**Flat powered joint for small robots**

**Who needs it**
- Builders of legged robots, humanoids and light arms. They buy joints complete and bolt them between their own links.
- They need motor, gearing, position sensing and driver in one flat unit, so that a limb stays slim and reacts softly to knocks.

**Performance**
- 8 N·m rated at 120 rpm, 20 N·m peak.
- 200 rpm unloaded on 24 V; 156 W rated input.
- Holds 4 kg at the end of a 200 mm link.
- Takes 100 N parallel to the axis, at the end of that link.
- Turns endlessly, and can be turned by hand without power. No holding brake is wanted.
- Knows the output's angle over a full turn at switch-on, without moving.
- Backlash at the output: 20 arcmin at most.

**Size and mass**
- At most Ø110 × 45 mm, everything included except the customer's plugs.
- 550 g.

**Fits to**
- Fixed link: six M4 screws on Ø86.
- Moving link: six M4 screws on Ø25, and a 3 mm dowel on the same circle, midway between two screws.
- Both links are aluminium.
- Supply: 24 to 48 V through an XT30 plug.
- Commands: CAN, passed on from joint to joint through two three-pole JST GH plugs.
- The robot's harness runs outside the joint.

**Environment**
- Indoors and dry. Coarse dust must stay out of gears and bearings.
- Greased for life.

**Volume**
- 1,500 a year.

The designer's answer:

**What 8 and 20 N·m ask of a flat joint**

The 4 kg on a 200 mm link needs 4 × 9.81 × 0.2 = 7.85 N·m. The rated 8 N·m covers it, but leaves only 0.15 for the link's own weight: 0.15 kg, if spread evenly. The 100 N at the link's end is the harder load: it tilts the output with 20 N·m while pulling it out of the housing.

The joint must turn by hand, so I want little gearing. With none at all, the motor would need six times the current of a 6:1 unit, and 36 times the copper loss. That is 23 W × 36, over 800 W at rated torque. A 50:1 strain-wave gear would let the motor shrink, but a given rotor inertia is felt with the square of the ratio, 69 times as much as at 6:1. One planetary stage of 6:1 is the compromise. The rotor then turns at 1,200 rpm for 200 rpm out, and gives 3.3 N·m at peak.

**Gears inside the motor**

With the gears ahead of the motor, the windings would start at a depth of 16.6 mm where they now start at 6.5. The unit would be 50 mm long, over the 45 allowed. So the gears go inside the stator's bore, in a fixed tube that is part of the housing. The stator sits on that tube and the rotor runs round it.

An inner rotor could have the same 40.5 mm gap radius, but only by using the full Ø110: 55 less a 4 mm wall and 10.5 mm of stator. With the rotor outside I get there in Ø96, and mass is tight already.

The stator has 36 teeth on a stack Ø81 × Ø60 × 8.4 mm, facing 42 magnets across 0.4 mm. At 1,200 rpm the field alternates at 420 Hz, so the sheets are 0.35 mm thick. At 24 a unit that makes 36,000 a year, which suits a stamping die.

Each phase has 12 coils of 13 turns in series, 156 turns. With about 1 T in the gap I expect 0.22 N·m per ampere (rms). At 6.5 A that gives 0.22 × 6.5 × 6 = 8.6 N·m before gear losses, and at 18 A 23.8 N·m before losses and saturation. At 1,200 rpm the voltage between leads peaks at 0.22 / 3 × √6 × 126 = 22.6 V, just inside 24 V.

A phase has about 0.18 Ω, so rated torque heats the copper with 3 × 6.5² × 0.18 = 23 W cold, and some 32 W hot. The bare case has 0.027 m² of surface; at 10 W/m²K it would rise by about 120 K. The heat must therefore leave through the aluminium tube and front wall into the link. A thermistor on the winding and one between the transistors let the controller cut the current. A third sits on the board beside a screw into the rear plate, and so reads the case. The controller holds that one to 50 °C, which leaves 5 K for a warmer front wall: metal at 55 °C doesn't burn a hand that lets go within seconds.

This limit costs lasting torque. In a room at 25 °C the bare case sheds only 0.027 × 10 × 25 = 7 W, while the copper gives 28 W at rated torque with the winding near 70 °C. The fixed link must shed the other 21 W, as little heat crosses the bearings to the moving one. That takes 21 / (10 × 25) = 0.084 m² of its surface.

**Teeth, pins and the ring**

Sun 18, planets 36 and ring 90 teeth give 1 + 90/18 = 6. Three planets share 309 N a mesh at peak: 3.33 N·m / (3 × 3.6 mm). Module 0.4 on an 8 mm face puts about 310 MPa in the sun's roots by Lewis, so sun and planets are carburised 16MnCr5. Module 0.5 would be stronger, but the ring's tooth roots would lie on Ø46, outside the Ø44.5 circle of the screws that clamp the ring. At 0.4 they lie on Ø37, and six M3 screws go through retainer and housing into the ring's rim.

The ring sees 16.7 N·m, or 750 N at the screws. At a friction of 0.15 that asks for 0.83 kN a screw. It is quenched and tempered 42CrMo4 with broached teeth.

Each planet loads its pin with 617 N. A pin held only in the flange would bend at 617 × 4.4 / 6.28 = 432 MPa. Pressed in at both ends over 8.8 mm it sees about 617 × 8.8 / 8 / 6.28 = 108 MPa. So the carrier has two halves in 7075, the output flange with three posts and a rear carrier, and the pins are pressed into both. That makes the two hole patterns critical. Each hole's axis is held within Ø0.012, so that any flange takes any rear carrier.

**Holding a tilting flange in 5 mm**

A slim crossed roller bearing, 30 × 41 × 5, carries the output. Its static load is 2 × 20 / 0.0347 + 0.44 × 100 = 1.2 kN, against a rating of 1.97 kN. A 25 mm bore is too small, as the M4 threads on Ø25 reach out to Ø29. A larger outside is blocked by the retainer screws, whose holes begin at Ø41.1. A 40 × 50 × 6 ball bearing behind the ring gear shares the tilt.

The crossed roller's rings are pushed in by hand and clamped from the side. The retainer stands 0.04 mm into the outer ring and the carrier's skirt 0.02 mm into the inner one. This is meant to keep play out, with the ring width measured for each lot. But the faces can be off by 2 × 0.01 + 2 × 0.02 = 0.06 mm at the outer ring and 4 × 0.012 = 0.048 mm at the inner, more than either nip. Before release the pieces must be paired by measured depth, or the faces held closer.

**Knowing the angle at switch-on**

A magnet on the rotor gives a fine angle, but repeats six times in an output turn. A rod from the flange to the rear could carry a second magnet, but it would have to pass through the 4.5 mm square that drives the rotor; even a 3 mm rod leaves walls of 0.75 mm. Instead a 40-tooth pinion on the rotor drives a 48-tooth wheel with its own magnet. The rotor makes six turns to the wheel's five, so the two readings differ by exactly one turn per output turn. To pick the right sixth, that difference may be wrong by up to 30°. The counting gears' 0.16 mm of backlash is about 1° at the wheel, so moulded plastic will do.

Both magnets turn 0.4 mm under the driver board and are read through it. The six transistors press a silicone pad against a boss in the cover. The supply and bus sockets face outward through the cover's wall.

**Shop and leads**

At 1,500 a year I turn and mill the aluminium pieces. The seats of both output bearings and of the ring gear must share one axis, and are bored in one chucking. Lead retainer, pinion and wheel are moulded, as they are small and full of detail.

No cable crosses the moving joint. Three phase leads and two thermistor leads leave the stator at the front, where the lead retainer clamps them on the housing. They run back along the wall behind its 0.6 mm shield to plugs on the board.

**Putting it together against the magnets**

The ring gear goes in from behind, then the stator, leads and lead retainer. Output bearing, retainer and flange follow from the front; planets and rear carrier from behind. The rotor then has to be lowered over the stator while its magnets pull sideways. A 5 mm rod screwed into the sun shaft's nose guides it through the front bearing, and the housing wall is 0.3 mm from the rotor, closer than the 0.4 mm air gap, to keep the magnets off the stator. For that the bore needs a closer tolerance than its general ISO 2768-m, which allows ±0.15 mm on the radius. A cap and a screw close the front. Rear plate, board with its two foam gaskets, and cover follow. For service, the same rod pushes the rotor out again.

**Check against the brief**

- Size: met, Ø96 × 40 mm of Ø110 × 45.
- Mass: missed. The pieces add up to about 609 g against 550, although housing, ring, disc and plate are pocketed. The crossed roller bearing is part of the excess, and I keep it for the tilting load. Without its 21 g the unit would still be 38 g over, so I ask the buyer: may it weigh some 60 g more, or is a stator 3.2 mm shorter preferred? At about 18.5 g a millimetre, with its copper, magnets and yoke, that saves the 59 g, but it leaves 8.6 × 5.2 / 8.4 = 5.3 N·m, too little for the 4 kg.
- 8 N·m at 120 rpm, and 4 kg at 200 mm: to be tested, and only on a metal link. To hold for good takes 0.084 m² of surface on the fixed link. Turning adds up to 24 W from iron, gears and driver, and takes up to (28 + 24 − 7) / 250 = 0.18 m². On a slimmer link the controller cuts the torque after a time, and the 8 N·m is missed. So I ask the buyer how much surface the links have, and what they weigh. Whether the front wall stays within its 5 K is to be tested too.
- 20 N·m peak: to be tested, as saturation eats into the 23.8; how far, with teeth 2.5 mm wide, must be worked out first.
- 200 rpm on 24 V: to be tested; the voltage margin is 6 %.
- 156 W input: to be tested. Output takes 100 W and hot copper 32, which leaves 24 for iron, gears and driver.
- 100 N at the link's end: to be tested. The output bearing sees 1.2 of its 1.97 kN, but the carrier's three M3 screws must also keep its inner ring clamped under that tilt, and the preload for it isn't worked out yet.
- Endless turning: met, as no cable or stop crosses the joint. Turning by hand: to be tested for drag.
- Slowing a loaded limb's fall without power: missed. As no holding brake is wanted, the driver must short the motor's phases for a few seconds when the supply fails, held by a capacitor. To carry 4 kg the short needs 7.85 / 6 / 0.22 = 5.9 A, so 5.9 × 0.18 = 1.06 V a phase, which the rotor gives at 1.06 × 3 / 0.22 = 14.5 rad/s. The link's end would sink at 14.5 / 6 × 0.2, about 0.5 m/s, and with the winding near 70 °C at 0.5 × 28 / 23, about 0.6 m/s; that speed is to be tested. Still to be worked out are the circuit that keeps the lower transistors' gates charged once their driver is dead, and the capacitor's size. The model that follows doesn't have this braking, and its release waits for it.
- Angle at switch-on: to be tested. The counting gears settle it over one full turn, but the controller that compares the two readings is not modelled.
- Backlash: the teeth give 0.03 mm at 10.8 mm, 9.5 arcmin. Needle bearing play brings it to an estimated 15; to be tested. Both encoders sit on the motor's side and do not see it.
- Running on 24 to 48 V, and CAN: to be tested. The transistors are rated for 100 V; their gate drivers, the converters and the CAN transceiver are not modelled.
- Link patterns, supply and bus plugs: met, with six M4 on Ø86, six M4 and the dowel hole on Ø25, an XT30 and two three-pole GH sockets. Both patterns are on the front, so the moving link needs a step or spacer to clear the fixed one.
- Dust: to be tested. At the front only a 0.25 mm gap round the flange and the grease guard the crossed rollers; there is no lip seal, and the retainer must get one if dust passes. At the rear the cover is open at its sockets. A round board would leave 2 mm past its edge there, and 1.15 mm beside the supply socket, and dust would reach the counting gears and their open bearing. So the board has a tongue in each opening that lies on the rear plate's rim, and a foam gasket between board and roof walls the sockets off from the inside. What stays open is (12.5 − 12.1) / 2 = 0.2 mm on either side of a tongue.
- Grease for life: to be tested. The sun cannot float and the teeth are not ground after hardening, so noise needs testing, and the most loaded planet's share working out: the 310 MPa assumes equal thirds.

design.py (build123d, millimetres) builds the pieces and their assembly, and ends with product, the parts list, where each made piece names the folder of its shop programs. Its other words: bodies: what moves as one, the first standing still; joins: how the copies of a body hold; joints: a tree, each at 0 in the pose drawn; couples: gears, screws, belts and cables; cables: drawn only; order: each copy with the way it comes from, and how far; show: about six seconds of the product at work; stands: false if it is held, hung or bolted down; mounted: what a wall, door or bench holds; part_of: the larger machine; in_place: wound, tied or threaded where it sits; yearly: how many are made in a year; spec: the ratings, loads, sizes and flows of such a product; drives: what moves each axis; tools: tool points with their payload; tolerances: datums, sizes and fits that matter, by piece. Part 1 of 2:

FILE: design.py
"""Pancake robot joint actuator, 96 x 40: a 36N42P outer-rotor motor round a 6:1 planetary stage, with two encoders and its driver.

The pieces share the unit's axis, Z, which runs rearward from the housing's face: every *_Z is a depth behind that face.
A turned outline is a list of (diameter, depth) or (diameter, depth, chamfer).
"""

import functools
import math

from build123d import *


# ---- Envelope
BODY_D = 96
LENGTH = 40
BODY_Z = 31
FLANGE_Z = -1.5
END_Z = FLANGE_Z + LENGTH
EDGE = 0.3  # broken edges and lead-ins
SLIP = 0.08  # a pilot is this much under its bore
PRESS = 0.02  # a pressed shaft is this much over its bore
SEAT = 0.01  # the interference of an N7 or k5 seat with its bearing, and of an m6 pin with its reamed hole
PUSH = 0.01  # the play of a bearing ring that is pushed in by hand and clamped from the side; aluminium takes it up when warm
BOND = 0.02  # the play of a seat that is filled with retaining compound
SKIRT_NIP, RETAINER_NIP = 0.02, 0.04  # a clamping face stands this far into its bearing ring, whose width is measured for each lot; the retainer gives, and seats on the housing too
RETAINER_BAND, CARRIER_BAND, WEB_BAND = 0.01, 0.012, 0.02  # plus or minus, on each face that sets a nip; the housing's web takes two chuckings

# ---- Screws: pitch and clearance hole by thread size
PITCH = {2: 0.4, 2.5: 0.45, 3: 0.5, 4: 0.7}
CLEAR = {2: 2.4, 2.5: 2.9, 3: 3.4}
DRILL_POINT = 0.3  # height of a 118 degree point, in diameters

# ---- Bearings: bore, outside, width
OUTPUT_BEARING = (30, 41, 5)  # slim crossed roller bearing CRBT305A: 1.97 kN static, so 34 N m of tilt by itself
ROLLER_PCD, ROLLER_D = 34.7, 2
CARRIER_BEARING = (40, 50, 6)  # 6708: shares the tilt and takes no thrust
FRONT_BEARING = (5, 11, 5)  # 685
REAR_BEARING = (10, 15, 4)  # 6700, on the rotor's hub
WHEEL_BEARING = (8, 12, 2.5)  # MR128, ceramic: steel rings would short the magnet inside them
OUTPUT_JOURNAL, OUTPUT_SEAT_D = OUTPUT_BEARING[0] - PUSH, OUTPUT_BEARING[1] + PUSH
CARRIER_JOURNAL, CARRIER_SEAT_D = CARRIER_BEARING[0] - BOND, CARRIER_BEARING[1] + BOND
REAR_JOURNAL, REAR_SEAT_D = REAR_BEARING[0] + SEAT / 2, REAR_BEARING[1] + SEAT / 2

# ---- Planets' needle bearing, HK0408
NEEDLE_BEARING_BORE = 4  # shaft diameter, inside the needles
NEEDLE_BEARING_OD = 8  # outside diameter, once pressed in
NEEDLE_BEARING_L = 8  # width
NEEDLE_BEARING_NEEDLE = 1.5  # needle diameter
NEEDLE_BEARING_N = 8  # needles
NEEDLE_BEARING_WALL = 0.5  # cup wall

# ---- Planetary stage, 1 + 90 / 18 = 6
MODULE = 0.4
PRESSURE_ANGLE = 20
SUN_TEETH, PLANET_TEETH, PLANETS = 18, 36, 3
RING_TEETH = SUN_TEETH + 2 * PLANET_TEETH
RATIO = 1 + RING_TEETH / SUN_TEETH
BACKLASH = 0.03  # in each mesh: 9.5 arcmin at the flange
CASE = 0.08  # carburised depth: a fifth of the module leaves a tough core up to the tips
ORBIT_R = MODULE * (SUN_TEETH + PLANET_TEETH) / 2
PLANET_D = MODULE * (PLANET_TEETH + 2)
PLANET_W, PLANET_BORE = NEEDLE_BEARING_L, NEEDLE_BEARING_OD - SEAT
SUN_D = MODULE * (SUN_TEETH + 2)
WASHER = (4.1, 10, 0.3)  # bore, outside, thickness
PLANET_PLAY = 0.2
PIN_D, PIN_L, PIN_Z = NEEDLE_BEARING_BORE, 18, 2
PIN_POSITION = 0.012  # the zone of each pin hole's axis, in flange and rear carrier, so that any two halves go together

# ---- Retainer
RETAINER_D, RETAINER_BORE, RETAINER_Z = 52, 35.5, -1
RETAINER_PCD, RETAINER_SCREWS, RETAINER_ANGLE = 44.5, 6, 30
COUNTERBORE_D, COUNTERBORE_DEPTH = 6, 3.1
WEB_Z = 3.5  # the retainer seats on the housing here
OUTPUT_BEARING_Z, CLAMP_D = 2.8, 42.5  # a recess in its back clamps the bearing's outer ring against the ring gear
RING_Z = OUTPUT_BEARING_Z + OUTPUT_BEARING[2]

# ---- Output flange
FLANGE_D = 35
FLANGE_PCD, FLANGE_THREADS, FLANGE_ANGLE = 25, 6, 30
FLANGE_DOWEL_D, FLANGE_DOWEL_ANGLE = 3, 180
MARK_PITCH, MARK_R, MARK_DEPTH = 0.6, 0.4, 0.06  # turning marks
MARK_RADII = [6.4 + k * MARK_PITCH for k in range(18)]
RECESS_D, FRONT_BEARING_Z = FRONT_BEARING[1] - SEAT, 1.5
FLANGE_THREAD, FLANGE_DRILLED, FLANGE_DOWEL_DEPTH = 6, 7.2, 5
FLANGE_SHOULDER_D, FLANGE_BACK_Z, FLANGE_THROAT_D = 32.5, 8, 9.6
POST_BORE, PLANET_ROOM_D = 15, 16  # three posts between the planets
POST_SCREW_R, POST_ANGLE, POST_THREAD, POST_DRILLED = 11.8, 60, 6.2, 7.2
PLANET_Z = FLANGE_BACK_Z + WASHER[2] + PLANET_PLAY / 2
POST_Z = FLANGE_BACK_Z + 2 * WASHER[2] + PLANET_W + PLANET_PLAY

# ---- Ring gear
RING_D, RING_BORE, RING_BACK_Z = 49.8, 35.3, 16.6
RING_SEAT_D, RING_SEAT_Z = RING_D - PRESS, RING_Z + 3  # a short seat centres it; the dowel has entered before the seat grips
RING_HOLE_D, RING_HOLE_R, RING_HOLE_STEP = 4, 21.8, 14  # lightening holes, three between two screws
RING_DOWEL_D, RING_DOWEL_L, RING_DOWEL_R = 3, 8, 23
RING_SLOT_W, RING_SLOT_R, RING_SLOT_DEPTH = RING_DOWEL_D + 0.03, RING_DOWEL_R - EDGE, 4.4  # a radial slot, so that the dowel clocks the ring and leaves the centring to the seat
RING_HOLE_ANGLES = [a + k * RING_HOLE_STEP for a in range(0, 360, 360 // RETAINER_SCREWS) for k in (-1, 0, 1) if k or a]

# ---- Rear carrier
CARRIER_BEARING_Z = 17
TUBE_Z = CARRIER_BEARING_Z + CARRIER_BEARING[2]
SKIRT_D, SKIRT_BORE, SKIRT_Z = 33, OUTPUT_JOURNAL + 2 * PUSH, RING_Z - SKIRT_NIP  # centres on the flange's posts and clamps the output bearing's inner ring
CARRIER_LIP_D, CARRIER_BACK_Z = 42, 23.7
CARRIER_RECESS_D, CARRIER_FLOOR_Z, CARRIER_THROAT_D = 36, 21.5, 13.4
CARRIER_PIN_DEPTH, VENT_D = 3.4, 2  # the pins are trapped between flange and carrier
SHIM, SHIM_Z = (13.4, 14.9, 0.2), 17.5  # lies in the rear bearing's seat, and is chosen to set the preload of the rotor's bearings
REAR_BEARING_Z = SHIM_Z + SHIM[2]

# ---- Stator
SLOTS, LAMINATIONS, LAMINATION_T = 36, 24, 0.35
STATOR_D, STATOR_BORE, STATOR_Z = 81, 60, 11.6
STACK = LAMINATIONS * LAMINATION_T
SLOT_ROOT_D, SLOT_TOP_D, SLOT_MOUTH, SLOT_CORNER, TOOTH_W = 64, 79, 1.8, 0.4, 2.5
KEY_D, KEY_R = 4, 30.5  # a round tab in the bore, in a groove of the tube
EPOXY, END_TURNS = 0.2, 1.7
COIL_FROM, COIL_TO = 32.3, 39.1
COIL_Z = STATOR_Z - EPOXY - END_TURNS
LINKS_BORE, LINKS_D, LINKS_H = 65, 72, 3.2

# ---- Rotor
POLES, AIR_GAP = 42, 0.4
MAGNET_T, MAGNET_L, MAGNET_ARC, GLUE_LINE = 1.6, 9, 7, 0.03
MAGNET_R = STATOR_D / 2 + AIR_GAP
ROTOR_D, YOKE_BORE = 87.5, 2 * (MAGNET_R + MAGNET_T + GLUE_LINE)
YOKE_Z, YOKE_BACK_Z, YOKE_PRESS = STATOR_Z - (MAGNET_L - STACK) / 2, 23.7, 0.09
DISC_RIM_Z, DISC_Z, DISC_BACK_Z, DISC_BORE = YOKE_Z + MAGNET_L, 24.2, 25.7, 82.6
FINGER_D, FINGER_Z, FINGER_GAP = 84.8, DISC_RIM_Z - 1.2, 5.3  # fingers on the rim space the magnets, which key the yoke to the disc
HUB_Z, HUB_D, HUB_BORE, HUB_BOSS_D = SHIM_Z, 11.2, 6, 9  # the boss behind the disc holds the encoder's magnet
HUB_SHOULDER_Z = REAR_BEARING_Z + REAR_BEARING[2]
SHAFT_SQUARE, SQUARE_CORNERS_D = 4.5, 5.9  # slides in, and carries the peak torque without the fit's friction
HUB_SQUARE, HUB_PILOT_D = SHAFT_SQUARE + GLUE_LINE, 4.75  # the broach's pilot is a little over the flats
SHAFT_FLATS_Z, SHAFT_END_Z = HUB_Z + 3.3, 25.7  # the round ahead of the square centres the hub
HUB_SQUARE_Z, HUB_WEB_Z = SHAFT_END_Z + 0.2, SHAFT_END_Z + 1  # between them is room for the broach's chips
DISC_SPOKES, DISC_SPOKE_W, DISC_WINDOW, DISC_CORNER = 6, 6, (26, 78), 3.5

# ---- Sun shaft and its cap
SHAFT_Z = FRONT_BEARING_Z + 0.2  # short of the bearing's face, so that the cap clamps
COLLAR_D, COLLAR_Z = 6.1, FRONT_BEARING_Z + FRONT_BEARING[2]  # passes between the planets' tips
SHAFT_THREAD, SHAFT_DRILLED = 4.8, 5.8
HUB_SEAT_D, END_THREAD, END_DRILLED = HUB_BORE + SEAT, 4.4, 5.1
CAP_D, CAP_Z, CAP_SEAT_Z = 8.2, 0, 0.7
CAP_LAND_D, CAP_LAND = 6.6, 0.2  # touches the inner ring only

# ---- Housing
MOUNT_PCD, MOUNT_THREADS = 86, 6
FACE_THREAD, FACE_DRILLED = 7, 8.2
SEAM_Z = 27.5
CAVITY_D = ROTOR_D + 0.6  # closer than the air gap: the wall guides the yoke in and keeps the magnets off the stator
SCALLOP_D = 93  # the wall is thinned between the rear screws
TUBE_D, SHOULDER_D = 54, 62
FLOOR_Z, RIB_Z, BOSS_Z, RIB_W, BOSS_IN_D = 1.6, 5, 9, 7, 78
POCKET_W, LOBE_ANGLE = 10, 7.5

# ---- Rear plate, board and cover: their X points to the leads' way
NOTCHES, NOTCH_ANGLE, NOTCH_W, NOTCH_DEPTH = 8, 4.5, 6.2, 2.2
NOTCH_STEP = 360 / NOTCHES
REAR_ANGLE = NOTCH_ANGLE + 4.5 * NOTCH_STEP
REAR_PCD, REAR_THREAD, REAR_DRILLED = 92, 5.4, 6.2
PLATE_SCREW_L = 6
PLATE_FRONT_Z, PLATE_WEB_Z, PLATE_FLOOR_Z, PLATE_DISH_D = 26.3, 28, 30.5, 64
PAD_LAND, PLATE_BORE = (62, 72), HUB_BOSS_D + 1
PLATE_HUB_D, PLATE_WINDOW_D, PLATE_SPOKE_W, PLATE_CORNER, PLATE_EAR_D = 15.6, 83, 5.5, 2.2, 5.6
BOARD_D, BOARD_T, BOARD_NOTCH_D, BOARD_CORNER, BOARD_HOLE_D = 81, 1, 7, 1, 2.2
BOARD_SCREWS, BOARD_SCREW_R, BOARD_SCREW_ANGLE = 4, 34, 45
BOARD_TOP_Z = BODY_Z + BOARD_T
COVER_D, COVER_WALL, COVER_ROOF, COVER_CORNER, COVER_BOSS_D, COVER_CHAMFER = 85, 1.2, 1, 2.2, 5, 0.4
COVER_SCREW_R, COUNTERSINK_D = 39, 4.6
COVER_SCREW_ANGLES = (52.5, 112.5, 202.5, 292.5)  # the first is out of step, so that the cover goes on one way only
LEAD_WAY_W = 21

# ---- Leads
PHASE_D, PHASE_PITCH, SENSOR_D, SENSOR_PITCH, LEAD_R = 1.5, 3.5, 0.6, 1, 45.7
PHASE_BEND, SENSOR_BEND = 3 * PHASE_D + 0.1, 3 * SENSOR_D + 0.1
PHASE_SLACK = 3  # the loop stands this far behind the plug
LAND_Z, GRIP = 6.5, 0.15  # the lead retainer clamps them on a land in the housing, and squeezes them by this share
LEAD_Z = LAND_Z + PHASE_D / 2
GUARD_BORE, GUARD_SKIN, GUARD_RIB = 88.5, 0.6, 0.9
FOOT_BORE, FOOT_D, FOOT_Z, EAR_D, EAR_T = 81.4, 86, 9.3, 92.6, 2.3
FOOT_SCREW_R, FOOT_SCREW_ANGLES, LAND_THREAD, LAND_DRILLED = 43.2, (-17, 17), 4.4, 5.1

# ---- Counting gears, 5:6
# The wheel falls one turn behind the rotor in each turn of the output, so the two encoders differ by the output's angle.
PINION_TEETH, WHEEL_TEETH, COUNT_BACKLASH, COUNT_DEDENDUM = 40, 48, 0.16, 1.5
DRIVE_PEG_D, DRIVE_PEG_L, DRIVE_PEG_R, DRIVE_PEGS = 1.4, 1.2, 6.6, 2  # on the pinion, in holes of the rotor disc
WHEEL_R, WHEEL_ANGLE = MODULE * (PINION_TEETH + WHEEL_TEETH) / 2, 135
WHEEL_Z, WHEEL_WEB_Z, WHEEL_BACK_Z, WHEEL_RIM_D, WHEEL_SHOULDER_D, WHEEL_CORE_D = 26.2, 27.1, 27.5, 15.6, 9, 5
WHEEL_BEARING_Z, WHEEL_SEAT_D, WHEEL_LIP_D = 27.5, WHEEL_BEARING[1] + GLUE_LINE, 11
MOULD_PLAY, MOULD_FILLET = 0.1, 0.3  # the play, on a diameter, is filled with adhesive
SENSOR_MAGNET_D, SENSOR_MAGNET_T, SENSOR_GAP = 6, 2.5, 0.4  # they turn this far under the board, and the chips read them through it
SENSOR_MAGNET_Z, MAGNET_POCKET_D = BODY_Z - SENSOR_GAP - SENSOR_MAGNET_T, SENSOR_MAGNET_D + MOULD_PLAY

# ---- Parts on the board: sizes along X, Y and Z, and places
FET, BRIDGE_X, BRIDGE_Y = (5.15, 6, 1), (-17.5, -4, 9.5), (-11, -18.5)
ENCODER_CHIP = (4.4, 5, 1.1)
BOARD_SENSOR, BOARD_SENSOR_AT = (0.8, 1.6, 0.8), ((-10.75, -14.75), (-21.6, 21.6))  # thermistors: between the transistors, and beside a board screw, where it reads the case
POWER_SOCKET, PHASE_SOCKET = (9.1, 10.2, 5.2), (9.1, 11.6, 5.2)  # Amass XT30PW-M and MR30PW-M
SOCKET_TAIL, PHASE_PLUG_L = 4.1, 7  # from the solder pins to the shell; what stands out of it
LEG_D, LEG_HOLE_D, LEG_L = 1.5, 1.9, 3  # their solder pins
PEG, PEG_HOLE_D, PEG_X, POWER_PEGS, PHASE_PEGS = 0.6, 1, 10, 11, 13  # their two square anchor pins, and how far apart
POWER_PITCH = 5
BUS_SOCKET, SENSOR_SOCKET, SENSOR_PLUG_L = (4.05, 7, 4.25), (4.25, 4, 2.9), 1.5  # JST GH 3 way, SH 2 way
POWER_AT, PHASE_AT, SENSOR_AT = (-28, 0), (20.7, -9.3), (32.3, -9)
PHASE_TURN = 90  # the socket faces across the leads' way, which gives them a loop
BUS_X, BUS_Y = (-4.3, 4.3), 38.3
BUS_TONGUE_W, POWER_TONGUE_W, TONGUE_END = 18, 12.1, 43.2  # the board's tongues fill the cover's windows and lie on the plate's rim, against dust
POWER_WINDOW_W, BUS_WINDOW_W = 12.5, 18.4
LATCH_NOTCH_Y = 36.5  # the roof is open from here outward, so that a finger reaches the bus plugs' latches
GASKET_W, POWER_GASKET, BUS_GASKET = 2.5, (26.9, 12), (LATCH_NOTCH_Y, 16)  # foam walls round the sockets: where the room inside begins, and its width
PAD, PAD_SQUEEZE, PAD_CORNER = (33, 14, 2), 0.45, 2.5
PAD_PLAY, PAD_RIM_W, PAD_RIM_H = 0.2, 1, 0.6
PAD_AT, PAD_Z = (BRIDGE_X[1], sum(BRIDGE_Y) / 2), BOARD_TOP_Z + FET[2]
SUPPORT, SUPPORT_CORNER, SUPPORT_AT = (28, 5, BODY_Z - PLATE_FLOOR_Z), 1, (-2, PAD_AT[1])  # an insulating strip on the plate takes the pad's push

UP = (Align.CENTER, Align.CENTER, Align.MIN)
AHEAD = (Align.MIN, Align.CENTER)


# ---------------------------------------------------------------- outlines and hole forms
def polar(r, angle):
    return r * math.cos(math.radians(angle)), r * math.sin(math.radians(angle))


def spokes(r, angles):
    """Places at radius r, each with its X pointing outward."""
    return [Rot(0, 0, angle) * Pos(r, 0) for angle in angles]


def chamfered(outline):
    """The (radius, depth) corners of a turned outline, with its chamfers cut."""
    corners = [Vector(p[0] / 2, p[1]) for p in outline]
    points = []
    for k, (p, corner) in enumerate(zip(outline, corners)):
        if len(p) == 2:
            points.append(corner)
        else:
            points += [corner + (corners[n % len(corners)] - corner).normalized() * p[2] for n in (k - 1, k + 1)]
    return [(p.X, p.Y) for p in points]


def half_section(outline):
    with BuildSketch(Plane.XZ) as section:
        with BuildLine():
            Polyline(chamfered(outline), close=True)
        make_face()
    return section.sketch


def blind_hole(d, depth, drill, drilled, point=DRILL_POINT, sink=0.2):
    """A tapped or reamed hole from z = 0 upward: countersink, full size to depth, and the drill's end."""
    with BuildPart() as hole:
        revolve(half_section([(0, 0), (d + 2 * sink, 0), (d, sink), (d, depth), (drill, depth), (drill, drilled), (0, drilled + point * drill)]), Axis.Z)
    return hole.part


def through_hole(d, length, sink=0.2):
    """A hole from z = 0 upward, countersunk where it starts."""
    with BuildPart() as hole:
        revolve(half_section([(0, 0), (d + 2 * sink, 0), (d, sink), (d, length), (0, length)]), Axis.Z)
    return hole.part


def from_behind(z):
    return Location((0, 0, z), (180, 0, 0))


def gear_outline(teeth, thinner, addendum=1.0, dedendum=1.25):
    """Involute teeth, the first one on +X, each thinner by so much at the pitch circle."""
    alpha = math.radians(PRESSURE_ANGLE)
    pitch = MODULE * teeth / 2
    base, tip, root = pitch * math.cos(alpha), pitch + MODULE * addendum, pitch - MODULE * dedendum
    thick = MODULE * math.pi / 2 - thinner

    def half(r):
        roll = math.acos(min(base / r, 1))
        return math.degrees(thick / (2 * pitch) + math.tan(alpha) - alpha - math.tan(roll) + roll)

    foot, step = root + MODULE / 4, 360 / teeth  # below the foot the root is rounded
    start = max(base, foot)
    radii = [start + (tip - start) * share for share in (0, 0.12, 0.35, 0.65, 1)]
    with BuildSketch() as gear:
        with BuildLine():
            for k in range(teeth):
                a = k * step
                for side in (-1, 1):
                    Spline([polar(r, a + side * half(r)) for r in radii])
                    if start > foot:
                        Line(polar(foot, a + side * half(start)), polar(start, a + side * half(start)))
                ThreePointArc(polar(tip, a - half(tip)), polar(tip, a), polar(tip, a + half(tip)))
                ThreePointArc(polar(foot, a + half(start)), polar(root, a + step / 2), polar(foot, a + step - half(start)))
        make_face()
    return gear.sketch


def arc_slot(r, start, end, width=POCKET_W):
    with BuildSketch() as slot:
        with BuildLine(mode=Mode.PRIVATE) as middle:
            CenterArc((0, 0), r, start, end - start)
        SlotArc(middle.wire(), width)
    return slot.sketch


# ---------------------------------------------------------------- housing and retainer
HOUSING_OUTSIDE = [(BODY_D, 0, EDGE), (BODY_D, SEAM_Z, 0.1)]
HOUSING_BORES = [(CAVITY_D, SEAM_Z, 0.5), (CAVITY_D, TUBE_Z), (CARRIER_SEAT_D, TUBE_Z, 0.5), (CARRIER_SEAT_D, RING_SEAT_Z + 0.4), (RING_SEAT_D, RING_SEAT_Z), (RING_SEAT_D, RING_Z),
                 (OUTPUT_SEAT_D, RING_Z, 0.2)]
HOUSING_RECESS = [(OUTPUT_SEAT_D, WEB_Z, EDGE), (RETAINER_D, WEB_Z), (RETAINER_D, 0, 0.2)]
SCALLOP_R = (SCALLOP_D - POCKET_W) / 2
SCALLOPS = [(NOTCH_ANGLE + k * NOTCH_STEP + LOBE_ANGLE, NOTCH_ANGLE + (k + 1) * NOTCH_STEP - LOBE_ANGLE) for k in range(NOTCHES)]


def between_ribs(r):
    """The angles between which a pocket's middle line runs at radius r, for each bay of the front wall."""
    step, clear = 360 / MOUNT_THREADS, math.degrees(math.asin((RIB_W + POCKET_W) / 2 / r))
    return [(k * step + clear, (k + 1) * step - clear) for k in range(MOUNT_THREADS)]


BAY_RADII = ((SHOULDER_D + POCKET_W) / 2, (CAVITY_D - POCKET_W) / 2)
LEAD_BAY = int(REAR_ANGLE * MOUNT_THREADS // 360)
BAY_FLOORS = [LAND_Z if k == LEAD_BAY else FLOOR_Z for k in range(MOUNT_THREADS)]
DEEP_SCALLOPS = [(max(a, c), min(b, d), floor) for a, b in SCALLOPS for (c, d), floor in zip(between_ribs(SCALLOP_R), BAY_FLOORS) if min(b, d) - max(a, c) > 4]
GROOVE_R, GROOVE_W = (SHOULDER_D + BOSS_IN_D) / 4, 7  # lightens the leads' bay inside its land


def bay_outlines():
    """The pockets in the front wall, each between two ribs, in turn round the axis."""
    with BuildSketch() as bays:
        Circle(CAVITY_D / 2)
        Circle(SHOULDER_D / 2, mode=Mode.SUBTRACT)
        with PolarLocations(0, MOUNT_THREADS):
            Rectangle(BODY_D, RIB_W, align=AHEAD, mode=Mode.SUBTRACT)
        fillet(bays.vertices(), POCKET_W / 2 + 0.5)
    return bays.faces().sort_by(lambda face: math.atan2(face.center().Y, face.center().X) % math.tau)


def land_groove():
    return arc_slot(GROOVE_R, *between_ribs(GROOVE_R)[LEAD_BAY], GROOVE_W)


def make_housing():
    with BuildPart() as housing:
        revolve(half_section(HOUSING_OUTSIDE + HOUSING_BORES + HOUSING_RECESS), Axis.Z)
        # the motor's trough round the tube, with the stator's seat and shoulder
        seat, seat_end = STATOR_BORE - SLIP, STATOR_Z + STACK
        revolve(half_section([(TUBE_D, TUBE_Z), (TUBE_D, seat_end), (seat, seat_end, 0.4), (seat, STATOR_Z), (SHOULDER_D, STATOR_Z), (SHOULDER_D, RIB_Z),
                              (BOSS_IN_D, RIB_Z), (BOSS_IN_D, BOSS_Z), (CAVITY_D, BOSS_Z), (CAVITY_D, TUBE_Z)]), Axis.Z, mode=Mode.SUBTRACT)
        for bay, floor in zip(bay_outlines(), BAY_FLOORS):
            extrude(Plane.XY.offset(floor) * bay, BOSS_Z - floor, dir=(0, 0, 1), mode=Mode.SUBTRACT)
        for start, end, floor in [(*span, BOSS_Z) for span in SCALLOPS] + DEEP_SCALLOPS:
            extrude(Plane.XY.offset(floor) * arc_slot(SCALLOP_R, start, end), SEAM_Z, dir=(0, 0, 1), mode=Mode.SUBTRACT)
        extrude(Plane.XY.offset(FLOOR_Z) * land_groove(), RIB_Z - FLOOR_Z, dir=(0, 0, 1), mode=Mode.SUBTRACT)
        with Locations(Rot(0, 0, REAR_ANGLE)), Locations(spokes(FOOT_SCREW_R, FOOT_SCREW_ANGLES)), Locations(from_behind(LAND_Z)):
            add(blind_hole(2.5, LAND_THREAD, 2.5 - PITCH[2.5], LAND_DRILLED, point=0, sink=0.1), mode=Mode.SUBTRACT)
        with Locations((KEY_R, 0, STATOR_Z)):
            Cylinder(KEY_D / 2, STACK, align=UP, mode=Mode.SUBTRACT)
        with PolarLocations(MOUNT_PCD / 2, MOUNT_THREADS):
            add(blind_hole(4, FACE_THREAD, 4 - PITCH[4], FACE_DRILLED, point=0, sink=0.1), mode=Mode.SUBTRACT)
        # the retainer's screws pass close by the bearing, in slots that open into its seat
        with BuildSketch(Plane.XY.offset(WEB_Z)):
            with PolarLocations(RETAINER_PCD / 2 - CLEAR[3], RETAINER_SCREWS, RETAINER_ANGLE):
                SlotCenterToCenter(2 * CLEAR[3], CLEAR[3])
        extrude(amount=RING_Z - WEB_Z, mode=Mode.SUBTRACT)
        with Locations((RING_DOWEL_R, 0, WEB_Z)):
            add(through_hole(RING_DOWEL_D, RING_Z - WEB_Z), mode=Mode.SUBTRACT)
        with PolarLocations(REAR_PCD / 2, NOTCHES, NOTCH_ANGLE), Locations(from_behind(SEAM_Z)):
            add(blind_hole(2, REAR_THREAD, 2 - PITCH[2], REAR_DRILLED, sink=0.1), mode=Mode.SUBTRACT)
    return housing.part


RETAINER = [(RETAINER_D - SLIP, RETAINER_Z, 0.15), (RETAINER_D - SLIP, WEB_Z, 0.5),
            (CLAMP_D, WEB_Z), (CLAMP_D, OUTPUT_BEARING_Z + RETAINER_NIP), (RETAINER_BORE, OUTPUT_BEARING_Z + RETAINER_NIP, 0.1), (RETAINER_BORE, RETAINER_Z, 0.1)]


def make_retainer():
    with BuildPart() as retainer:
        revolve(half_section(RETAINER), Axis.Z)
        with PolarLocations(RETAINER_PCD / 2, RETAINER_SCREWS, RETAINER_ANGLE), Locations(from_behind(RETAINER_Z)):
            CounterBoreHole(CLEAR[3] / 2, COUNTERBORE_D / 2, COUNTERBORE_DEPTH)
    return retainer.part


# ---------------------------------------------------------------- carrier and gears
FLANGE_HEAD = [(FLANGE_D, FLANGE_Z, 0.2), (FLANGE_D, OUTPUT_BEARING_Z - 0.4, 0.2)]
FLANGE_BACK = [(FLANGE_SHOULDER_D, OUTPUT_BEARING_Z - 0.4), (FLANGE_SHOULDER_D, OUTPUT_BEARING_Z), (OUTPUT_JOURNAL, OUTPUT_BEARING_Z), (OUTPUT_JOURNAL, POST_Z, 0.5)]
FLANGE_POST_BORE = [(POST_BORE, POST_Z), (POST_BORE, FLANGE_BACK_Z)]
FLANGE_BORES = [(FLANGE_THROAT_D, FLANGE_BACK_Z), (FLANGE_THROAT_D, COLLAR_Z), (RECESS_D, COLLAR_Z), (RECESS_D, FLANGE_Z, 0.2)]
PIN_HOLE_DEPTH, REAM_STOCK, REAM_SHORT = FLANGE_BACK_Z - PIN_Z + 0.2, 0.15, 0.6


def reamed_hole(d, depth):
    return blind_hole(d, depth, d - REAM_STOCK, depth + REAM_SHORT)


def make_output_flange():
    with BuildPart() as flange:
        revolve(half_section(FLANGE_HEAD + FLANGE_BACK + FLANGE_POST_BORE + FLANGE_BORES), Axis.Z)
        with BuildSketch(Plane.XZ):
            with Locations([(r, FLANGE_Z + MARK_DEPTH - MARK_R) for r in MARK_RADII]):
                Circle(MARK_R)
        revolve(axis=Axis.Z, mode=Mode.SUBTRACT)
        with Locations((0, 0, FLANGE_Z)):
            with PolarLocations(FLANGE_PCD / 2, FLANGE_THREADS, FLANGE_ANGLE):
                add(blind_hole(4, FLANGE_THREAD, 4 - PITCH[4], FLANGE_DRILLED, point=0, sink=0.1), mode=Mode.SUBTRACT)
            with Locations(polar(FLANGE_PCD / 2, FLANGE_DOWEL_ANGLE)):
                add(reamed_hole(FLANGE_DOWEL_D, FLANGE_DOWEL_DEPTH), mode=Mode.SUBTRACT)
        with PolarLocations(ORBIT_R, PLANETS):
            with Locations((0, 0, FLANGE_BACK_Z)):
                Cylinder(PLANET_ROOM_D / 2, POST_Z, align=UP, mode=Mode.SUBTRACT)
            with Locations(from_behind(FLANGE_BACK_Z)):
                add(reamed_hole(PIN_D, PIN_HOLE_DEPTH), mode=Mode.SUBTRACT)
        with PolarLocations(POST_SCREW_R, PLANETS, POST_ANGLE), Locations(from_behind(POST_Z)):
            add(blind_hole(3, POST_THREAD, 3 - PITCH[3], POST_DRILLED), mode=Mode.SUBTRACT)
    return flange.part


CARRIER_OUTSIDE = [(SKIRT_D, SKIRT_Z, 0.1), (SKIRT_D, CARRIER_BEARING_Z + 0.1), (CARRIER_JOURNAL, CARRIER_BEARING_Z + 0.1, 0.4), (CARRIER_JOURNAL, TUBE_Z),
                   (CARRIER_LIP_D, TUBE_Z), (CARRIER_LIP_D, CARRIER_BACK_Z, 0.2)]
CARRIER_BORES = [(CARRIER_RECESS_D, CARRIER_BACK_Z, EDGE), (CARRIER_RECESS_D, CARRIER_FLOOR_Z), (REAR_SEAT_D, CARRIER_FLOOR_Z, EDGE), (REAR_SEAT_D, SHIM_Z),
                 (CARRIER_THROAT_D, SHIM_Z), (CARRIER_THROAT_D, POST_Z)]
SKIRT_INSIDE = [(SKIRT_BORE, POST_Z), (SKIRT_BORE, SKIRT_Z, EDGE)]


def make_rear_carrier():
    with BuildPart() as carrier:
        revolve(half_section(CARRIER_OUTSIDE + CARRIER_BORES + SKIRT_INSIDE), Axis.Z)
        with PolarLocations(ORBIT_R, PLANETS):
            Box(ORBIT_R, PLANET_ROOM_D, POST_Z, align=(*AHEAD, Align.MIN), mode=Mode.SUBTRACT)
        with Locations((0, 0, POST_Z)):
            with PolarLocations(ORBIT_R, PLANETS):
                add(reamed_hole(PIN_D, CARRIER_PIN_DEPTH), mode=Mode.SUBTRACT)
                Hole(VENT_D / 2)
            with PolarLocations(POST_SCREW_R, PLANETS, POST_ANGLE):
                Cylinder(CLEAR[3] / 2, CARRIER_FLOOR_Z - POST_Z, align=UP, mode=Mode.SUBTRACT)
    return carrier.part


RING_BLANK = [(RING_D, RING_Z, 0.5), (RING_D, RING_BACK_Z, 0.1), (RING_BORE, RING_BACK_Z), (RING_BORE, RING_Z)]


def ring_spaces():
    """The ring's tooth spaces; a tooth stands on +X."""
    return gear_outline(RING_TEETH, -BACKLASH / 2, addendum=1.25, dedendum=1).rotate(Axis.Z, 180 / RING_TEETH)


def make_ring_gear():
    with BuildPart() as ring:
        revolve(half_section(RING_BLANK), Axis.Z)
        extrude(ring_spaces(), BODY_Z, dir=(0, 0, 1), mode=Mode.SUBTRACT)
        with Locations(from_behind(RING_BACK_Z)), Locations([polar(RING_HOLE_R, a) for a in RING_HOLE_ANGLES]):
            Cylinder(RING_HOLE_D / 2, RING_BACK_Z - RING_Z, align=UP, mode=Mode.SUBTRACT)
        with Locations((0, 0, RING_Z)):
            with PolarLocations(RETAINER_PCD / 2, RETAINER_SCREWS, RETAINER_ANGLE):
                add(through_hole(3, RING_BACK_Z - RING_Z), mode=Mode.SUBTRACT)
        with BuildSketch(Plane.XY.offset(RING_Z)):
            SlotCenterPoint((RING_D / 2, 0), (RING_SLOT_R, 0), RING_SLOT_W)
        extrude(amount=RING_SLOT_DEPTH, mode=Mode.SUBTRACT)
    return ring.part


PLANET_BLANK = [(PLANET_D, 0, EDGE), (PLANET_D, PLANET_W, EDGE), (PLANET_BORE, PLANET_W, EDGE), (PLANET_BORE, 0, EDGE)]


def make_planet():
    with BuildPart() as planet:
        extrude(gear_outline(PLANET_TEETH, BACKLASH / 2), PLANET_W, dir=(0, 0, 1))
        revolve(half_section([(d + 0.02 * (d == PLANET_D), *rest) for d, *rest in PLANET_BLANK]), Axis.Z, mode=Mode.INTERSECT)
    return planet.part


SUN_FRONT = [(FRONT_BEARING[0], SHAFT_Z, EDGE), (FRONT_BEARING[0], COLLAR_Z), (COLLAR_D, COLLAR_Z), (COLLAR_D, FLANGE_BACK_Z)]
SUN_BLANK = [(SUN_D, FLANGE_BACK_Z, 0.5), (SUN_D, HUB_Z, 0.15)]
SUN_BACK = [(HUB_SEAT_D, HUB_Z), (HUB_SEAT_D, SHAFT_FLATS_Z - EDGE), (SQUARE_CORNERS_D, SHAFT_FLATS_Z), (SQUARE_CORNERS_D, SHAFT_END_Z, EDGE)]


def make_sun_shaft():
    with BuildPart() as sun:
        extrude(Plane.XY.offset(FLANGE_BACK_Z) * gear_outline(SUN_TEETH, BACKLASH / 2), HUB_Z - FLANGE_BACK_Z, dir=(0, 0, 1))
        revolve(half_section([(0, FLANGE_BACK_Z), *((d + 0.02, *rest) for d, *rest in SUN_BLANK), (0, HUB_Z)]), Axis.Z, mode=Mode.INTERSECT)
        revolve(half_section([(0, SHAFT_Z), *SUN_FRONT, *SUN_BACK, (0, SHAFT_END_Z)]), Axis.Z)
        with Locations((0, 0, SHAFT_Z)):
            add(blind_hole(3, SHAFT_THREAD, 3 - PITCH[3], SHAFT_DRILLED), mode=Mode.SUBTRACT)
        # a square drives the rotor's hub, and a screw draws the hub against the teeth's ends
        with Locations((0, 0, SHAFT_FLATS_Z)), PolarLocations(SHAFT_SQUARE / 2, 4):
            Box(SUN_D, SUN_D, LENGTH, align=(*AHEAD, Align.MIN), mode=Mode.SUBTRACT)
        with Locations(from_behind(SHAFT_END_Z)):
            add(blind_hole(2, END_THREAD, 2 - PITCH[2], END_DRILLED, sink=0.1), mode=Mode.SUBTRACT)
    return sun.part


CAP_OUTSIDE = [(CAP_D, CAP_Z, 0.15), (CAP_D, FRONT_BEARING_Z - CAP_LAND), (CAP_LAND_D, FRONT_BEARING_Z - CAP_LAND), (CAP_LAND_D, FRONT_BEARING_Z)]
CAP_BORE_D = 3.2
CAP_BORES = [(CAP_BORE_D, FRONT_BEARING_Z), (CAP_BORE_D, CAP_SEAT_Z), (COUNTERBORE_D, CAP_SEAT_Z), (COUNTERBORE_D, CAP_Z)]


def make_shaft_cap():
    with BuildPart() as cap:
        revolve(half_section(CAP_OUTSIDE + CAP_BORES), Axis.Z)
    return cap.part


# ---------------------------------------------------------------- motor
def slot_outline():
    """The slot that lies between the teeth on either side of +X, with its mouth."""
    with BuildSketch() as slot:
        with BuildLine():
            ends = [[polar(d / 2, side * (180 / SLOTS - math.degrees(math.asin(TOOTH_W / d)))) for side in (-1, 1)] for d in (SLOT_ROOT_D, SLOT_TOP_D)]
            for d, (a, b) in zip((SLOT_ROOT_D, SLOT_TOP_D), ends):
                ThreePointArc(a, (d / 2, 0), b)
            for a, b in zip(*ends):
                Line(a, b)
        make_face()
        fillet(slot.vertices(), SLOT_CORNER)
        with Locations((SLOT_TOP_D / 2, 0)):
            Rectangle(2 * (STATOR_D - SLOT_TOP_D), SLOT_MOUTH)
    return slot.sketch


def stator_bore_outline():
    with BuildSketch() as bore:
        Circle(STATOR_BORE / 2)
        with Locations((KEY_R, 0)):
            Circle(KEY_D / 2 - 0.1, mode=Mode.SUBTRACT)
    return bore.sketch


@functools.cache
def lamination_outline():
    with BuildSketch() as sheet:
        Circle(STATOR_D / 2)
        add(stator_bore_outline(), mode=Mode.SUBTRACT)
        with PolarLocations(0, SLOTS, 180 / SLOTS):
            add(slot_outline(), mode=Mode.SUBTRACT)
    return sheet.sketch


def make_lamination():
    with BuildPart() as lamination:
        extrude(lamination_outline(), LAMINATION_T)
    return lamination.part


def make_core_insulation():
    with BuildPart() as coat:
        with BuildSketch(Plane.XY.offset(STATOR_Z - EPOXY)):
            Circle(SLOT_ROOT_D / 2 + EPOXY)
            with PolarLocations(0, SLOTS):
                Rectangle(SLOT_TOP_D / 2 - EPOXY, TOOTH_W + 2 * EPOXY, align=AHEAD)
            Circle(SHOULDER_D / 2 + EPOXY, mode=Mode.SUBTRACT)
        extrude(amount=STACK + 2 * EPOXY)
        extrude(Plane.XY.offset(STATOR_Z) * lamination_outline(), STACK, mode=Mode.SUBTRACT)
    return coat.part


def make_coil():
    with BuildPart() as coil:
        for x in (COIL_FROM, COIL_TO):
            with BuildSketch(Plane.YZ.offset(x)):
                RectangleRounded(2 * x * math.tan(math.pi / SLOTS) - EPOXY, STACK + 2 * (EPOXY + END_TURNS), END_TURNS)
        loft()
        Box(STATOR_D, TOOTH_W + 2 * EPOXY, STACK + 2 * EPOXY, mode=Mode.SUBTRACT)
    return coil.part


def make_winding_links():
    with BuildPart() as links:
        revolve(half_section([(LINKS_BORE, COIL_Z - LINKS_H, 0.5), (LINKS_D, COIL_Z - LINKS_H, EDGE), (LINKS_D, COIL_Z, EDGE), (LINKS_BORE, COIL_Z, 0.5)]), Axis.Z)
    return links.part


THERMISTOR, THERMISTOR_AT = (2, 3.2, 1), (36.3, -9.8)


def make_thermistor():
    with BuildPart() as bead:
        Box(*THERMISTOR, align=(Align.CENTER, Align.CENTER, Align.MAX))
        fillet(bead.edges().filter_by(Axis.X), EDGE)
    return bead.part


def make_rotor_magnet():
    with BuildPart() as magnet:
        with BuildSketch(Plane.XZ):
            with Locations((MAGNET_R, 0)):
                Rectangle(MAGNET_T, MAGNET_L, align=Align.MIN)
        revolve(axis=Axis.Z, revolution_arc=MAGNET_ARC)
    return magnet.part


YOKE = [(ROTOR_D, YOKE_Z, EDGE), (ROTOR_D, YOKE_BACK_Z, 0.1), (YOKE_BORE, YOKE_BACK_Z, EDGE), (YOKE_BORE, YOKE_Z, 0.1)]


def make_rotor_yoke():
    with BuildPart() as yoke:
        revolve(half_section(YOKE), Axis.Z)
    return yoke.part


DISC_SPIGOT_D = YOKE_BORE + YOKE_PRESS
DISC_OUTSIDE = [(FINGER_D, FINGER_Z), (FINGER_D, DISC_RIM_Z), (DISC_SPIGOT_D, DISC_RIM_Z + 0.6), (DISC_SPIGOT_D, YOKE_BACK_Z), (ROTOR_D, YOKE_BACK_Z), (ROTOR_D, DISC_BACK_Z, 0.2)]
DISC_BOSS = [(HUB_BOSS_D, DISC_BACK_Z), (HUB_BOSS_D, PLATE_FLOOR_Z, EDGE)]
HUB_POCKET = [(MAGNET_POCKET_D, PLATE_FLOOR_Z, 0.2), (MAGNET_POCKET_D, SENSOR_MAGNET_Z)]
HUB_SCREW_HOLE = [(COUNTERSINK_D, SENSOR_MAGNET_Z), (CLEAR[2], SENSOR_MAGNET_Z - (COUNTERSINK_D - CLEAR[2]) / 2), (CLEAR[2], HUB_WEB_Z), (HUB_PILOT_D, HUB_WEB_Z)]
HUB_BORES = [(HUB_PILOT_D, SHAFT_FLATS_Z + 0.5), (HUB_BORE, SHAFT_FLATS_Z + 0.1), (HUB_BORE, HUB_Z, EDGE)]  # a cone leads the square in
HUB_OUTSIDE = [(REAR_JOURNAL, HUB_Z, EDGE), (REAR_JOURNAL, HUB_SHOULDER_Z), (HUB_D, HUB_SHOULDER_Z)]
DISC_DISH = [(HUB_D, DISC_Z), (DISC_BORE, DISC_Z), (DISC_BORE, FINGER_Z)]


def hub_bore_outline():
    with BuildSketch() as bore:
        Circle((SQUARE_CORNERS_D + GLUE_LINE) / 2)
        Rectangle(HUB_SQUARE, HUB_SQUARE, mode=Mode.INTERSECT)
    return bore.sketch


def disc_windows():
    with BuildSketch() as windows:
        Circle(DISC_WINDOW[1] / 2)
        Circle(DISC_WINDOW[0] / 2, mode=Mode.SUBTRACT)
        with PolarLocations(0, DISC_SPOKES):
            Rectangle(ROTOR_D, DISC_SPOKE_W, align=AHEAD, mode=Mode.SUBTRACT)
        fillet(windows.vertices(), DISC_CORNER)
    return windows.sketch


def make_rotor_disc():
    with BuildPart() as disc:
        revolve(half_section(DISC_OUTSIDE + DISC_BOSS + HUB_POCKET + HUB_SCREW_HOLE + HUB_BORES + HUB_OUTSIDE + DISC_DISH), Axis.Z)
        extrude(disc_windows(), BODY_Z, dir=(0, 0, 1), mode=Mode.SUBTRACT)
        extrude(hub_bore_outline(), HUB_SQUARE_Z, mode=Mode.SUBTRACT)
        with PolarLocations(MAGNET_R, POLES, MAGNET_ARC / 2):
            Box(4 * MAGNET_T, FINGER_GAP, DISC_RIM_Z, align=UP, mode=Mode.SUBTRACT)
        with PolarLocations(DRIVE_PEG_R, DRIVE_PEGS):
            Cylinder((DRIVE_PEG_D + MOULD_PLAY) / 2, BODY_Z, align=UP, mode=Mode.SUBTRACT)
    return disc.part


PHASE_Y = (-PHASE_PITCH, 0, PHASE_PITCH)
SENSOR_Y = (SENSOR_AT[1] - SENSOR_PITCH / 2, SENSOR_AT[1] + SENSOR_PITCH / 2)
GUARD_W, GUARD_END_Z = LEAD_WAY_W - 0.5, PLATE_FLOOR_Z - 1
GUARD_RIB_Y = [side * k * PHASE_PITCH for side in (-1, 1) for k in (0.5, 1.5, 2.1)]
SADDLE = Vector(LEAD_R - PHASE_BEND, LEAD_Z + PHASE_BEND)  # the centre of the phase leads' bend round the yoke's front edge
SADDLE_R = GUARD_BORE / 2 - SADDLE.X


def guard_inside():
    """The lead retainer's face toward stator and rotor, as (radius, depth) edges from its foot to its end."""
    with BuildLine(mode=Mode.PRIVATE) as inside:
        turn = CenterArc(SADDLE, SADDLE_R, -45, 45)
        Polyline((FOOT_BORE / 2, LAND_Z), (FOOT_BORE / 2, FOOT_Z), turn @ 0)
        Line(turn @ 1, (GUARD_BORE / 2, GUARD_END_Z))
    return inside.line


def make_lead_retainer():
    """Its foot clamps the leads, its saddle and shield keep them off the rotor, and its end clocks the rear plate."""
    outer = SADDLE_R + GUARD_SKIN
    heel = math.degrees(math.acos((FOOT_D / 2 - SADDLE.X) / outer))
    with BuildPart() as guard:
        with BuildSketch(Plane.XZ):
            with BuildLine():
                add(guard_inside())
                turn = CenterArc(SADDLE, outer, -heel, heel)
                Polyline((FOOT_BORE / 2, LAND_Z), (FOOT_D / 2, LAND_Z), turn @ 0)
                Polyline(turn @ 1, (GUARD_BORE / 2 + GUARD_SKIN, GUARD_END_Z), (GUARD_BORE / 2, GUARD_END_Z))
            make_face()
        revolve(axis=Axis.Z)
        with BuildSketch(Plane.XY.offset(SADDLE.Y)) as section:
            with Locations([(0, y) for y in GUARD_RIB_Y]):
                Rectangle(BODY_D, GUARD_RIB, align=AHEAD)
            Circle(GUARD_BORE / 2 + GUARD_SKIN)
            fillet(section.vertices().filter_by_position(Axis.X, 0, BODY_D / 2), MOULD_FILLET)
            Circle(SCALLOP_D / 2 - GLUE_LINE, mode=Mode.INTERSECT)
            Circle(GUARD_BORE / 2, mode=Mode.SUBTRACT)
        extrude(amount=GUARD_END_Z - SADDLE.Y)
        Box(BODY_D, GUARD_W, BODY_Z, align=(*AHEAD, Align.MIN), mode=Mode.INTERSECT)
        with BuildSketch(Plane.XY.offset(LAND_Z)):
            add(arc_slot(SCALLOP_R, LOBE_ANGLE - NOTCH_STEP / 2, NOTCH_STEP / 2 - LOBE_ANGLE, EAR_D - 2 * SCALLOP_R))
            Circle(FOOT_BORE / 2, mode=Mode.SUBTRACT)
            Rectangle(BODY_D, GUARD_W, align=AHEAD, mode=Mode.SUBTRACT)
            with Locations(spokes(FOOT_SCREW_R, FOOT_SCREW_ANGLES)):
                Circle(CLEAR[2.5] / 2, mode=Mode.SUBTRACT)
        extrude(amount=EAR_T)
        # grooves, lower than their leads; the phase leads' opens out into the saddle
        with BuildSketch(Plane.XZ):
            nose = LAND_Z + (1 - GRIP) * PHASE_D
            Polygon((0, 0), (BODY_D / 2, 0), (BODY_D / 2, (turn @ 0).Y), turn @ 0, (SADDLE.X + EDGE, nose), (0, nose), align=None)
        extrude(amount=PHASE_PITCH + PHASE_D * (1 - GRIP), both=True, mode=Mode.SUBTRACT)
        with Locations((0, SENSOR_AT[1], LAND_Z)):
            Box(BODY_D, 2 * SENSOR_PITCH, (1 - GRIP) * SENSOR_D, align=(*AHEAD, Align.MIN), mode=Mode.SUBTRACT)
    return guard.part


# ---------------------------------------------------------------- rear plate, counting gears, board and cover
PLATE_SPIGOT_D = CAVITY_D - SLIP
PLATE_OUTSIDE = [(PLATE_SPIGOT_D, PLATE_FRONT_Z, EDGE), (PLATE_SPIGOT_D, SEAM_Z), (BODY_D, SEAM_Z, 0.1), (BODY_D, BODY_Z, 0.2)]
PLATE_BACK = [(COVER_D, BODY_Z), (COVER_D, PLATE_FLOOR_Z), (PAD_LAND[1], PLATE_FLOOR_Z), (PAD_LAND[1], BODY_Z), (PAD_LAND[0], BODY_Z), (PAD_LAND[0], PLATE_FLOOR_Z), (PLATE_BORE, PLATE_FLOOR_Z)]
PLATE_DISH = [(PLATE_BORE, PLATE_WEB_Z), (PLATE_DISH_D, PLATE_WEB_Z), (PLATE_DISH_D, PLATE_FRONT_Z)]
WHEEL_AT = polar(WHEEL_R, WHEEL_ANGLE)
WHEEL_LIP_Z = WHEEL_BEARING_Z + WHEEL_BEARING[2]

@functools.cache
def plate_windows():
    with BuildSketch() as windows:
        Circle(PLATE_WINDOW_D / 2)
        with BuildSketch(mode=Mode.PRIVATE) as lead_way:
            Circle(SCALLOP_D / 2)
            Rectangle(BODY_D, LEAD_WAY_W, align=AHEAD, mode=Mode.INTERSECT)
        SlotCenterPoint(polar(WHEEL_R / 2, WHEEL_ANGLE), WHEEL_AT, PLATE_HUB_D, mode=Mode.SUBTRACT)
        add(lead_way.sketch & Pos(BOARD_SCREW_R, 0) * Rectangle(BODY_D, BODY_D, align=AHEAD, mode=Mode.PRIVATE))
        with PolarLocations(0, BOARD_SCREWS, BOARD_SCREW_ANGLE):
            Rectangle(BODY_D, PLATE_SPOKE_W, align=AHEAD, mode=Mode.SUBTRACT)
        with Locations(spokes(COVER_SCREW_R + PLATE_EAR_D, COVER_SCREW_ANGLES)):
            SlotCenterToCenter(2 * PLATE_EAR_D, PLATE_EAR_D, mode=Mode.SUBTRACT)
        web = SUPPORT_AT[1] - PLATE_SPOKE_W / 2  # between two spokes, under the transistors
        Polygon((0, 0), (web, web), (-web, web), align=None, mode=Mode.SUBTRACT)
    return rounded(windows.sketch, PLATE_CORNER)


def rounded(pocket, r):
    """A pocket with the corners that a cutter of radius r leaves."""
    with BuildSketch() as reached:
        for face in pocket.faces():
            add(offset(offset(face, -r, mode=Mode.PRIVATE), r, mode=Mode.PRIVATE))
    return reached.sketch


def make_rear_plate():
    with BuildPart() as plate:
        revolve(half_section(PLATE_OUTSIDE + PLATE_BACK + PLATE_DISH), Axis.Z)
        extrude(plate_windows(), BODY_Z, dir=(0, 0, 1), mode=Mode.SUBTRACT)
        with BuildSketch(Plane.XY.offset(BODY_Z)):
            with PolarLocations(REAR_PCD / 2 + NOTCH_W, NOTCHES, NOTCH_STEP / 2):
                SlotCenterToCenter(2 * NOTCH_W, NOTCH_W)
        extrude(amount=-NOTCH_DEPTH, mode=Mode.SUBTRACT)
        with Locations((0, 0, SEAM_Z)), PolarLocations(REAR_PCD / 2, NOTCHES, NOTCH_STEP / 2):
            Cylinder(CLEAR[2] / 2, BODY_Z, align=UP, mode=Mode.SUBTRACT)
        for places, top in ((PolarLocations(BOARD_SCREW_R, BOARD_SCREWS, BOARD_SCREW_ANGLE).locations, BODY_Z), (spokes(COVER_SCREW_R, COVER_SCREW_ANGLES), PLATE_FLOOR_Z)):
            with Locations(places), Locations(from_behind(top)):
                add(through_hole(2, top - PLATE_FRONT_Z, sink=0.1), mode=Mode.SUBTRACT)
        with Locations((*WHEEL_AT, PLATE_WEB_Z)):
            add(through_hole(WHEEL_SEAT_D, WHEEL_LIP_Z - PLATE_WEB_Z, sink=EDGE), mode=Mode.SUBTRACT)
            Hole(WHEEL_LIP_D / 2)
    return plate.part


PINION_D, PINION_BORE = MODULE * (PINION_TEETH + 2), HUB_BOSS_D + MOULD_PLAY


def make_counting_pinion():
    """A ring round the rotor's boss. It only counts turns, and the rear plate keeps its pegs in their holes."""
    with BuildPart() as pinion:
        extrude(Plane.XY.offset(DISC_BACK_Z) * gear_outline(PINION_TEETH, COUNT_BACKLASH / 2, dedendum=COUNT_DEDENDUM), WHEEL_BACK_Z - DISC_BACK_Z, dir=(0, 0, 1))
        revolve(half_section([(PINION_BORE, DISC_BACK_Z, EDGE), (PINION_D + 0.02, DISC_BACK_Z), (PINION_D + 0.02, WHEEL_BACK_Z, EDGE), (PINION_BORE, WHEEL_BACK_Z)]), Axis.Z, mode=Mode.INTERSECT)
        with Locations(from_behind(DISC_BACK_Z)), PolarLocations(DRIVE_PEG_R, DRIVE_PEGS):
            Cylinder(DRIVE_PEG_D / 2, DRIVE_PEG_L, align=UP)
        chamfer(pinion.edges().group_by(Axis.Z)[0], 0.2)
    return pinion.part


def make_counting_wheel():
    hub = WHEEL_BEARING[0] - MOULD_PLAY
    with BuildPart() as wheel:
        extrude(Plane.XY.offset(WHEEL_Z) * gear_outline(WHEEL_TEETH, COUNT_BACKLASH / 2, dedendum=COUNT_DEDENDUM), WHEEL_BACK_Z - WHEEL_Z, dir=(0, 0, 1))
        with Locations((0, 0, WHEEL_WEB_Z)):
            Cylinder(WHEEL_RIM_D / 2, WHEEL_BACK_Z, align=UP, mode=Mode.SUBTRACT)
        revolve(half_section([(0, WHEEL_WEB_Z), (WHEEL_SHOULDER_D, WHEEL_WEB_Z), (WHEEL_SHOULDER_D, WHEEL_BEARING_Z), (hub, WHEEL_BEARING_Z), (hub, PLATE_FLOOR_Z, EDGE),
                              (MAGNET_POCKET_D, PLATE_FLOOR_Z, 0.2), (MAGNET_POCKET_D, SENSOR_MAGNET_Z), (0, SENSOR_MAGNET_Z)]), Axis.Z)
        Cylinder(WHEEL_CORE_D / 2, BODY_Z, align=UP, mode=Mode.SUBTRACT)
        inside_rim = wheel.faces().filter_by(Plane.XY).filter_by(lambda face: face.bounding_box().size.X < WHEEL_RIM_D + 1)
        web, shoulder, floor = inside_rim.sort_by(Axis.Z)[:3]
        fillet([*web.edges(), *shoulder.inner_wires().edges(), *floor.outer_wire().edges()], MOULD_FILLET)
    return wheel.part


def board_outline():
    with BuildSketch() as outline:
        Circle(BOARD_D / 2)
        Rectangle(BUS_TONGUE_W, TONGUE_END, align=(Align.CENTER, Align.MIN))
        Rectangle(TONGUE_END, POWER_TONGUE_W, align=(Align.MAX, Align.CENTER))
        with Locations(spokes(COVER_SCREW_R + BOARD_NOTCH_D, COVER_SCREW_ANGLES)):
            SlotCenterToCenter(2 * BOARD_NOTCH_D, BOARD_NOTCH_D, mode=Mode.SUBTRACT)
        fillet([v for v in outline.vertices() if math.hypot(v.X, v.Y) > BOARD_D / 2 - 0.01 and abs(v.Y) > 1], BOARD_CORNER)
    return outline.sketch


def make_driver_board():
    with BuildPart() as board:
        extrude(board_outline(), BOARD_T)
        with PolarLocations(BOARD_SCREW_R, BOARD_SCREWS, BOARD_SCREW_ANGLE):
            Hole(BOARD_HOLE_D / 2)
        for at, turn, contacts, pitch, pegs in ((POWER_AT, 180, 2, POWER_PITCH, POWER_PEGS), (PHASE_AT, PHASE_TURN, 3, PHASE_PITCH, PHASE_PEGS)):
            with Locations(Location(at, turn)):
                with GridLocations(0, pitch, 1, contacts):
                    Hole(LEG_HOLE_D / 2)
                with Locations((PEG_X, -pegs / 2), (PEG_X, pegs / 2)):
                    Hole(PEG_HOLE_D / 2)
    return board.part


def make_board_support():
    with BuildPart() as strip:
        with BuildSketch():
            RectangleRounded(*SUPPORT[:2], SUPPORT_CORNER)
        extrude(amount=SUPPORT[2])
    return strip.part


def pad_outline(more=0.0, at=(0, 0)):
    with BuildSketch() as outline:
        with Locations(at):
            RectangleRounded(PAD[0] + 2 * more, PAD[1] + 2 * more, PAD_CORNER + more)
    return outline.sketch


def make_thermal_pad():
    with BuildPart() as pad:
        extrude(pad_outline(), PAD[2])
    return pad.part


ROOF_Z = END_Z - COVER_ROOF
HEAT_BOSS_Z = PAD_Z + PAD[2] - PAD_SQUEEZE
PAD_RIM_Z = HEAT_BOSS_Z - PAD_RIM_H


def cover_outline(inset=0.0):
    """The round cover with its hump over the leads."""
    with BuildSketch() as outline:
        Circle((BODY_D - 2 * EDGE) / 2 - inset)
        Rectangle(BODY_D, LEAD_WAY_W + 2 * (COVER_WALL - inset), align=AHEAD, mode=Mode.INTERSECT)
        Circle((COVER_D - SLIP) / 2 - inset)
        roots, tips = outline.vertices().group_by(Axis.X)[-2:]
        fillet(tips, COVER_CORNER + COVER_WALL - inset)
        fillet([v for v in outline.vertices() if abs(v.X - roots[0].X) < 1e-6], COVER_CORNER + inset)
    return outline.sketch


@functools.cache
def cover_room():
    with BuildSketch() as room:
        add(cover_outline(COVER_WALL))
        with Locations(spokes(COVER_SCREW_R + COVER_BOSS_D, COVER_SCREW_ANGLES)):
            SlotCenterToCenter(2 * COVER_BOSS_D, COVER_BOSS_D, mode=Mode.SUBTRACT)
    return rounded(room.sketch, COVER_CORNER - 0.1)


def latch_notch():
    with BuildSketch() as notch:
        with Locations((0, LATCH_NOTCH_Y)):
            RectangleRounded(BUS_WINDOW_W, BUS_WINDOW_W, COVER_CORNER, align=(Align.CENTER, Align.MIN))
    return notch.sketch
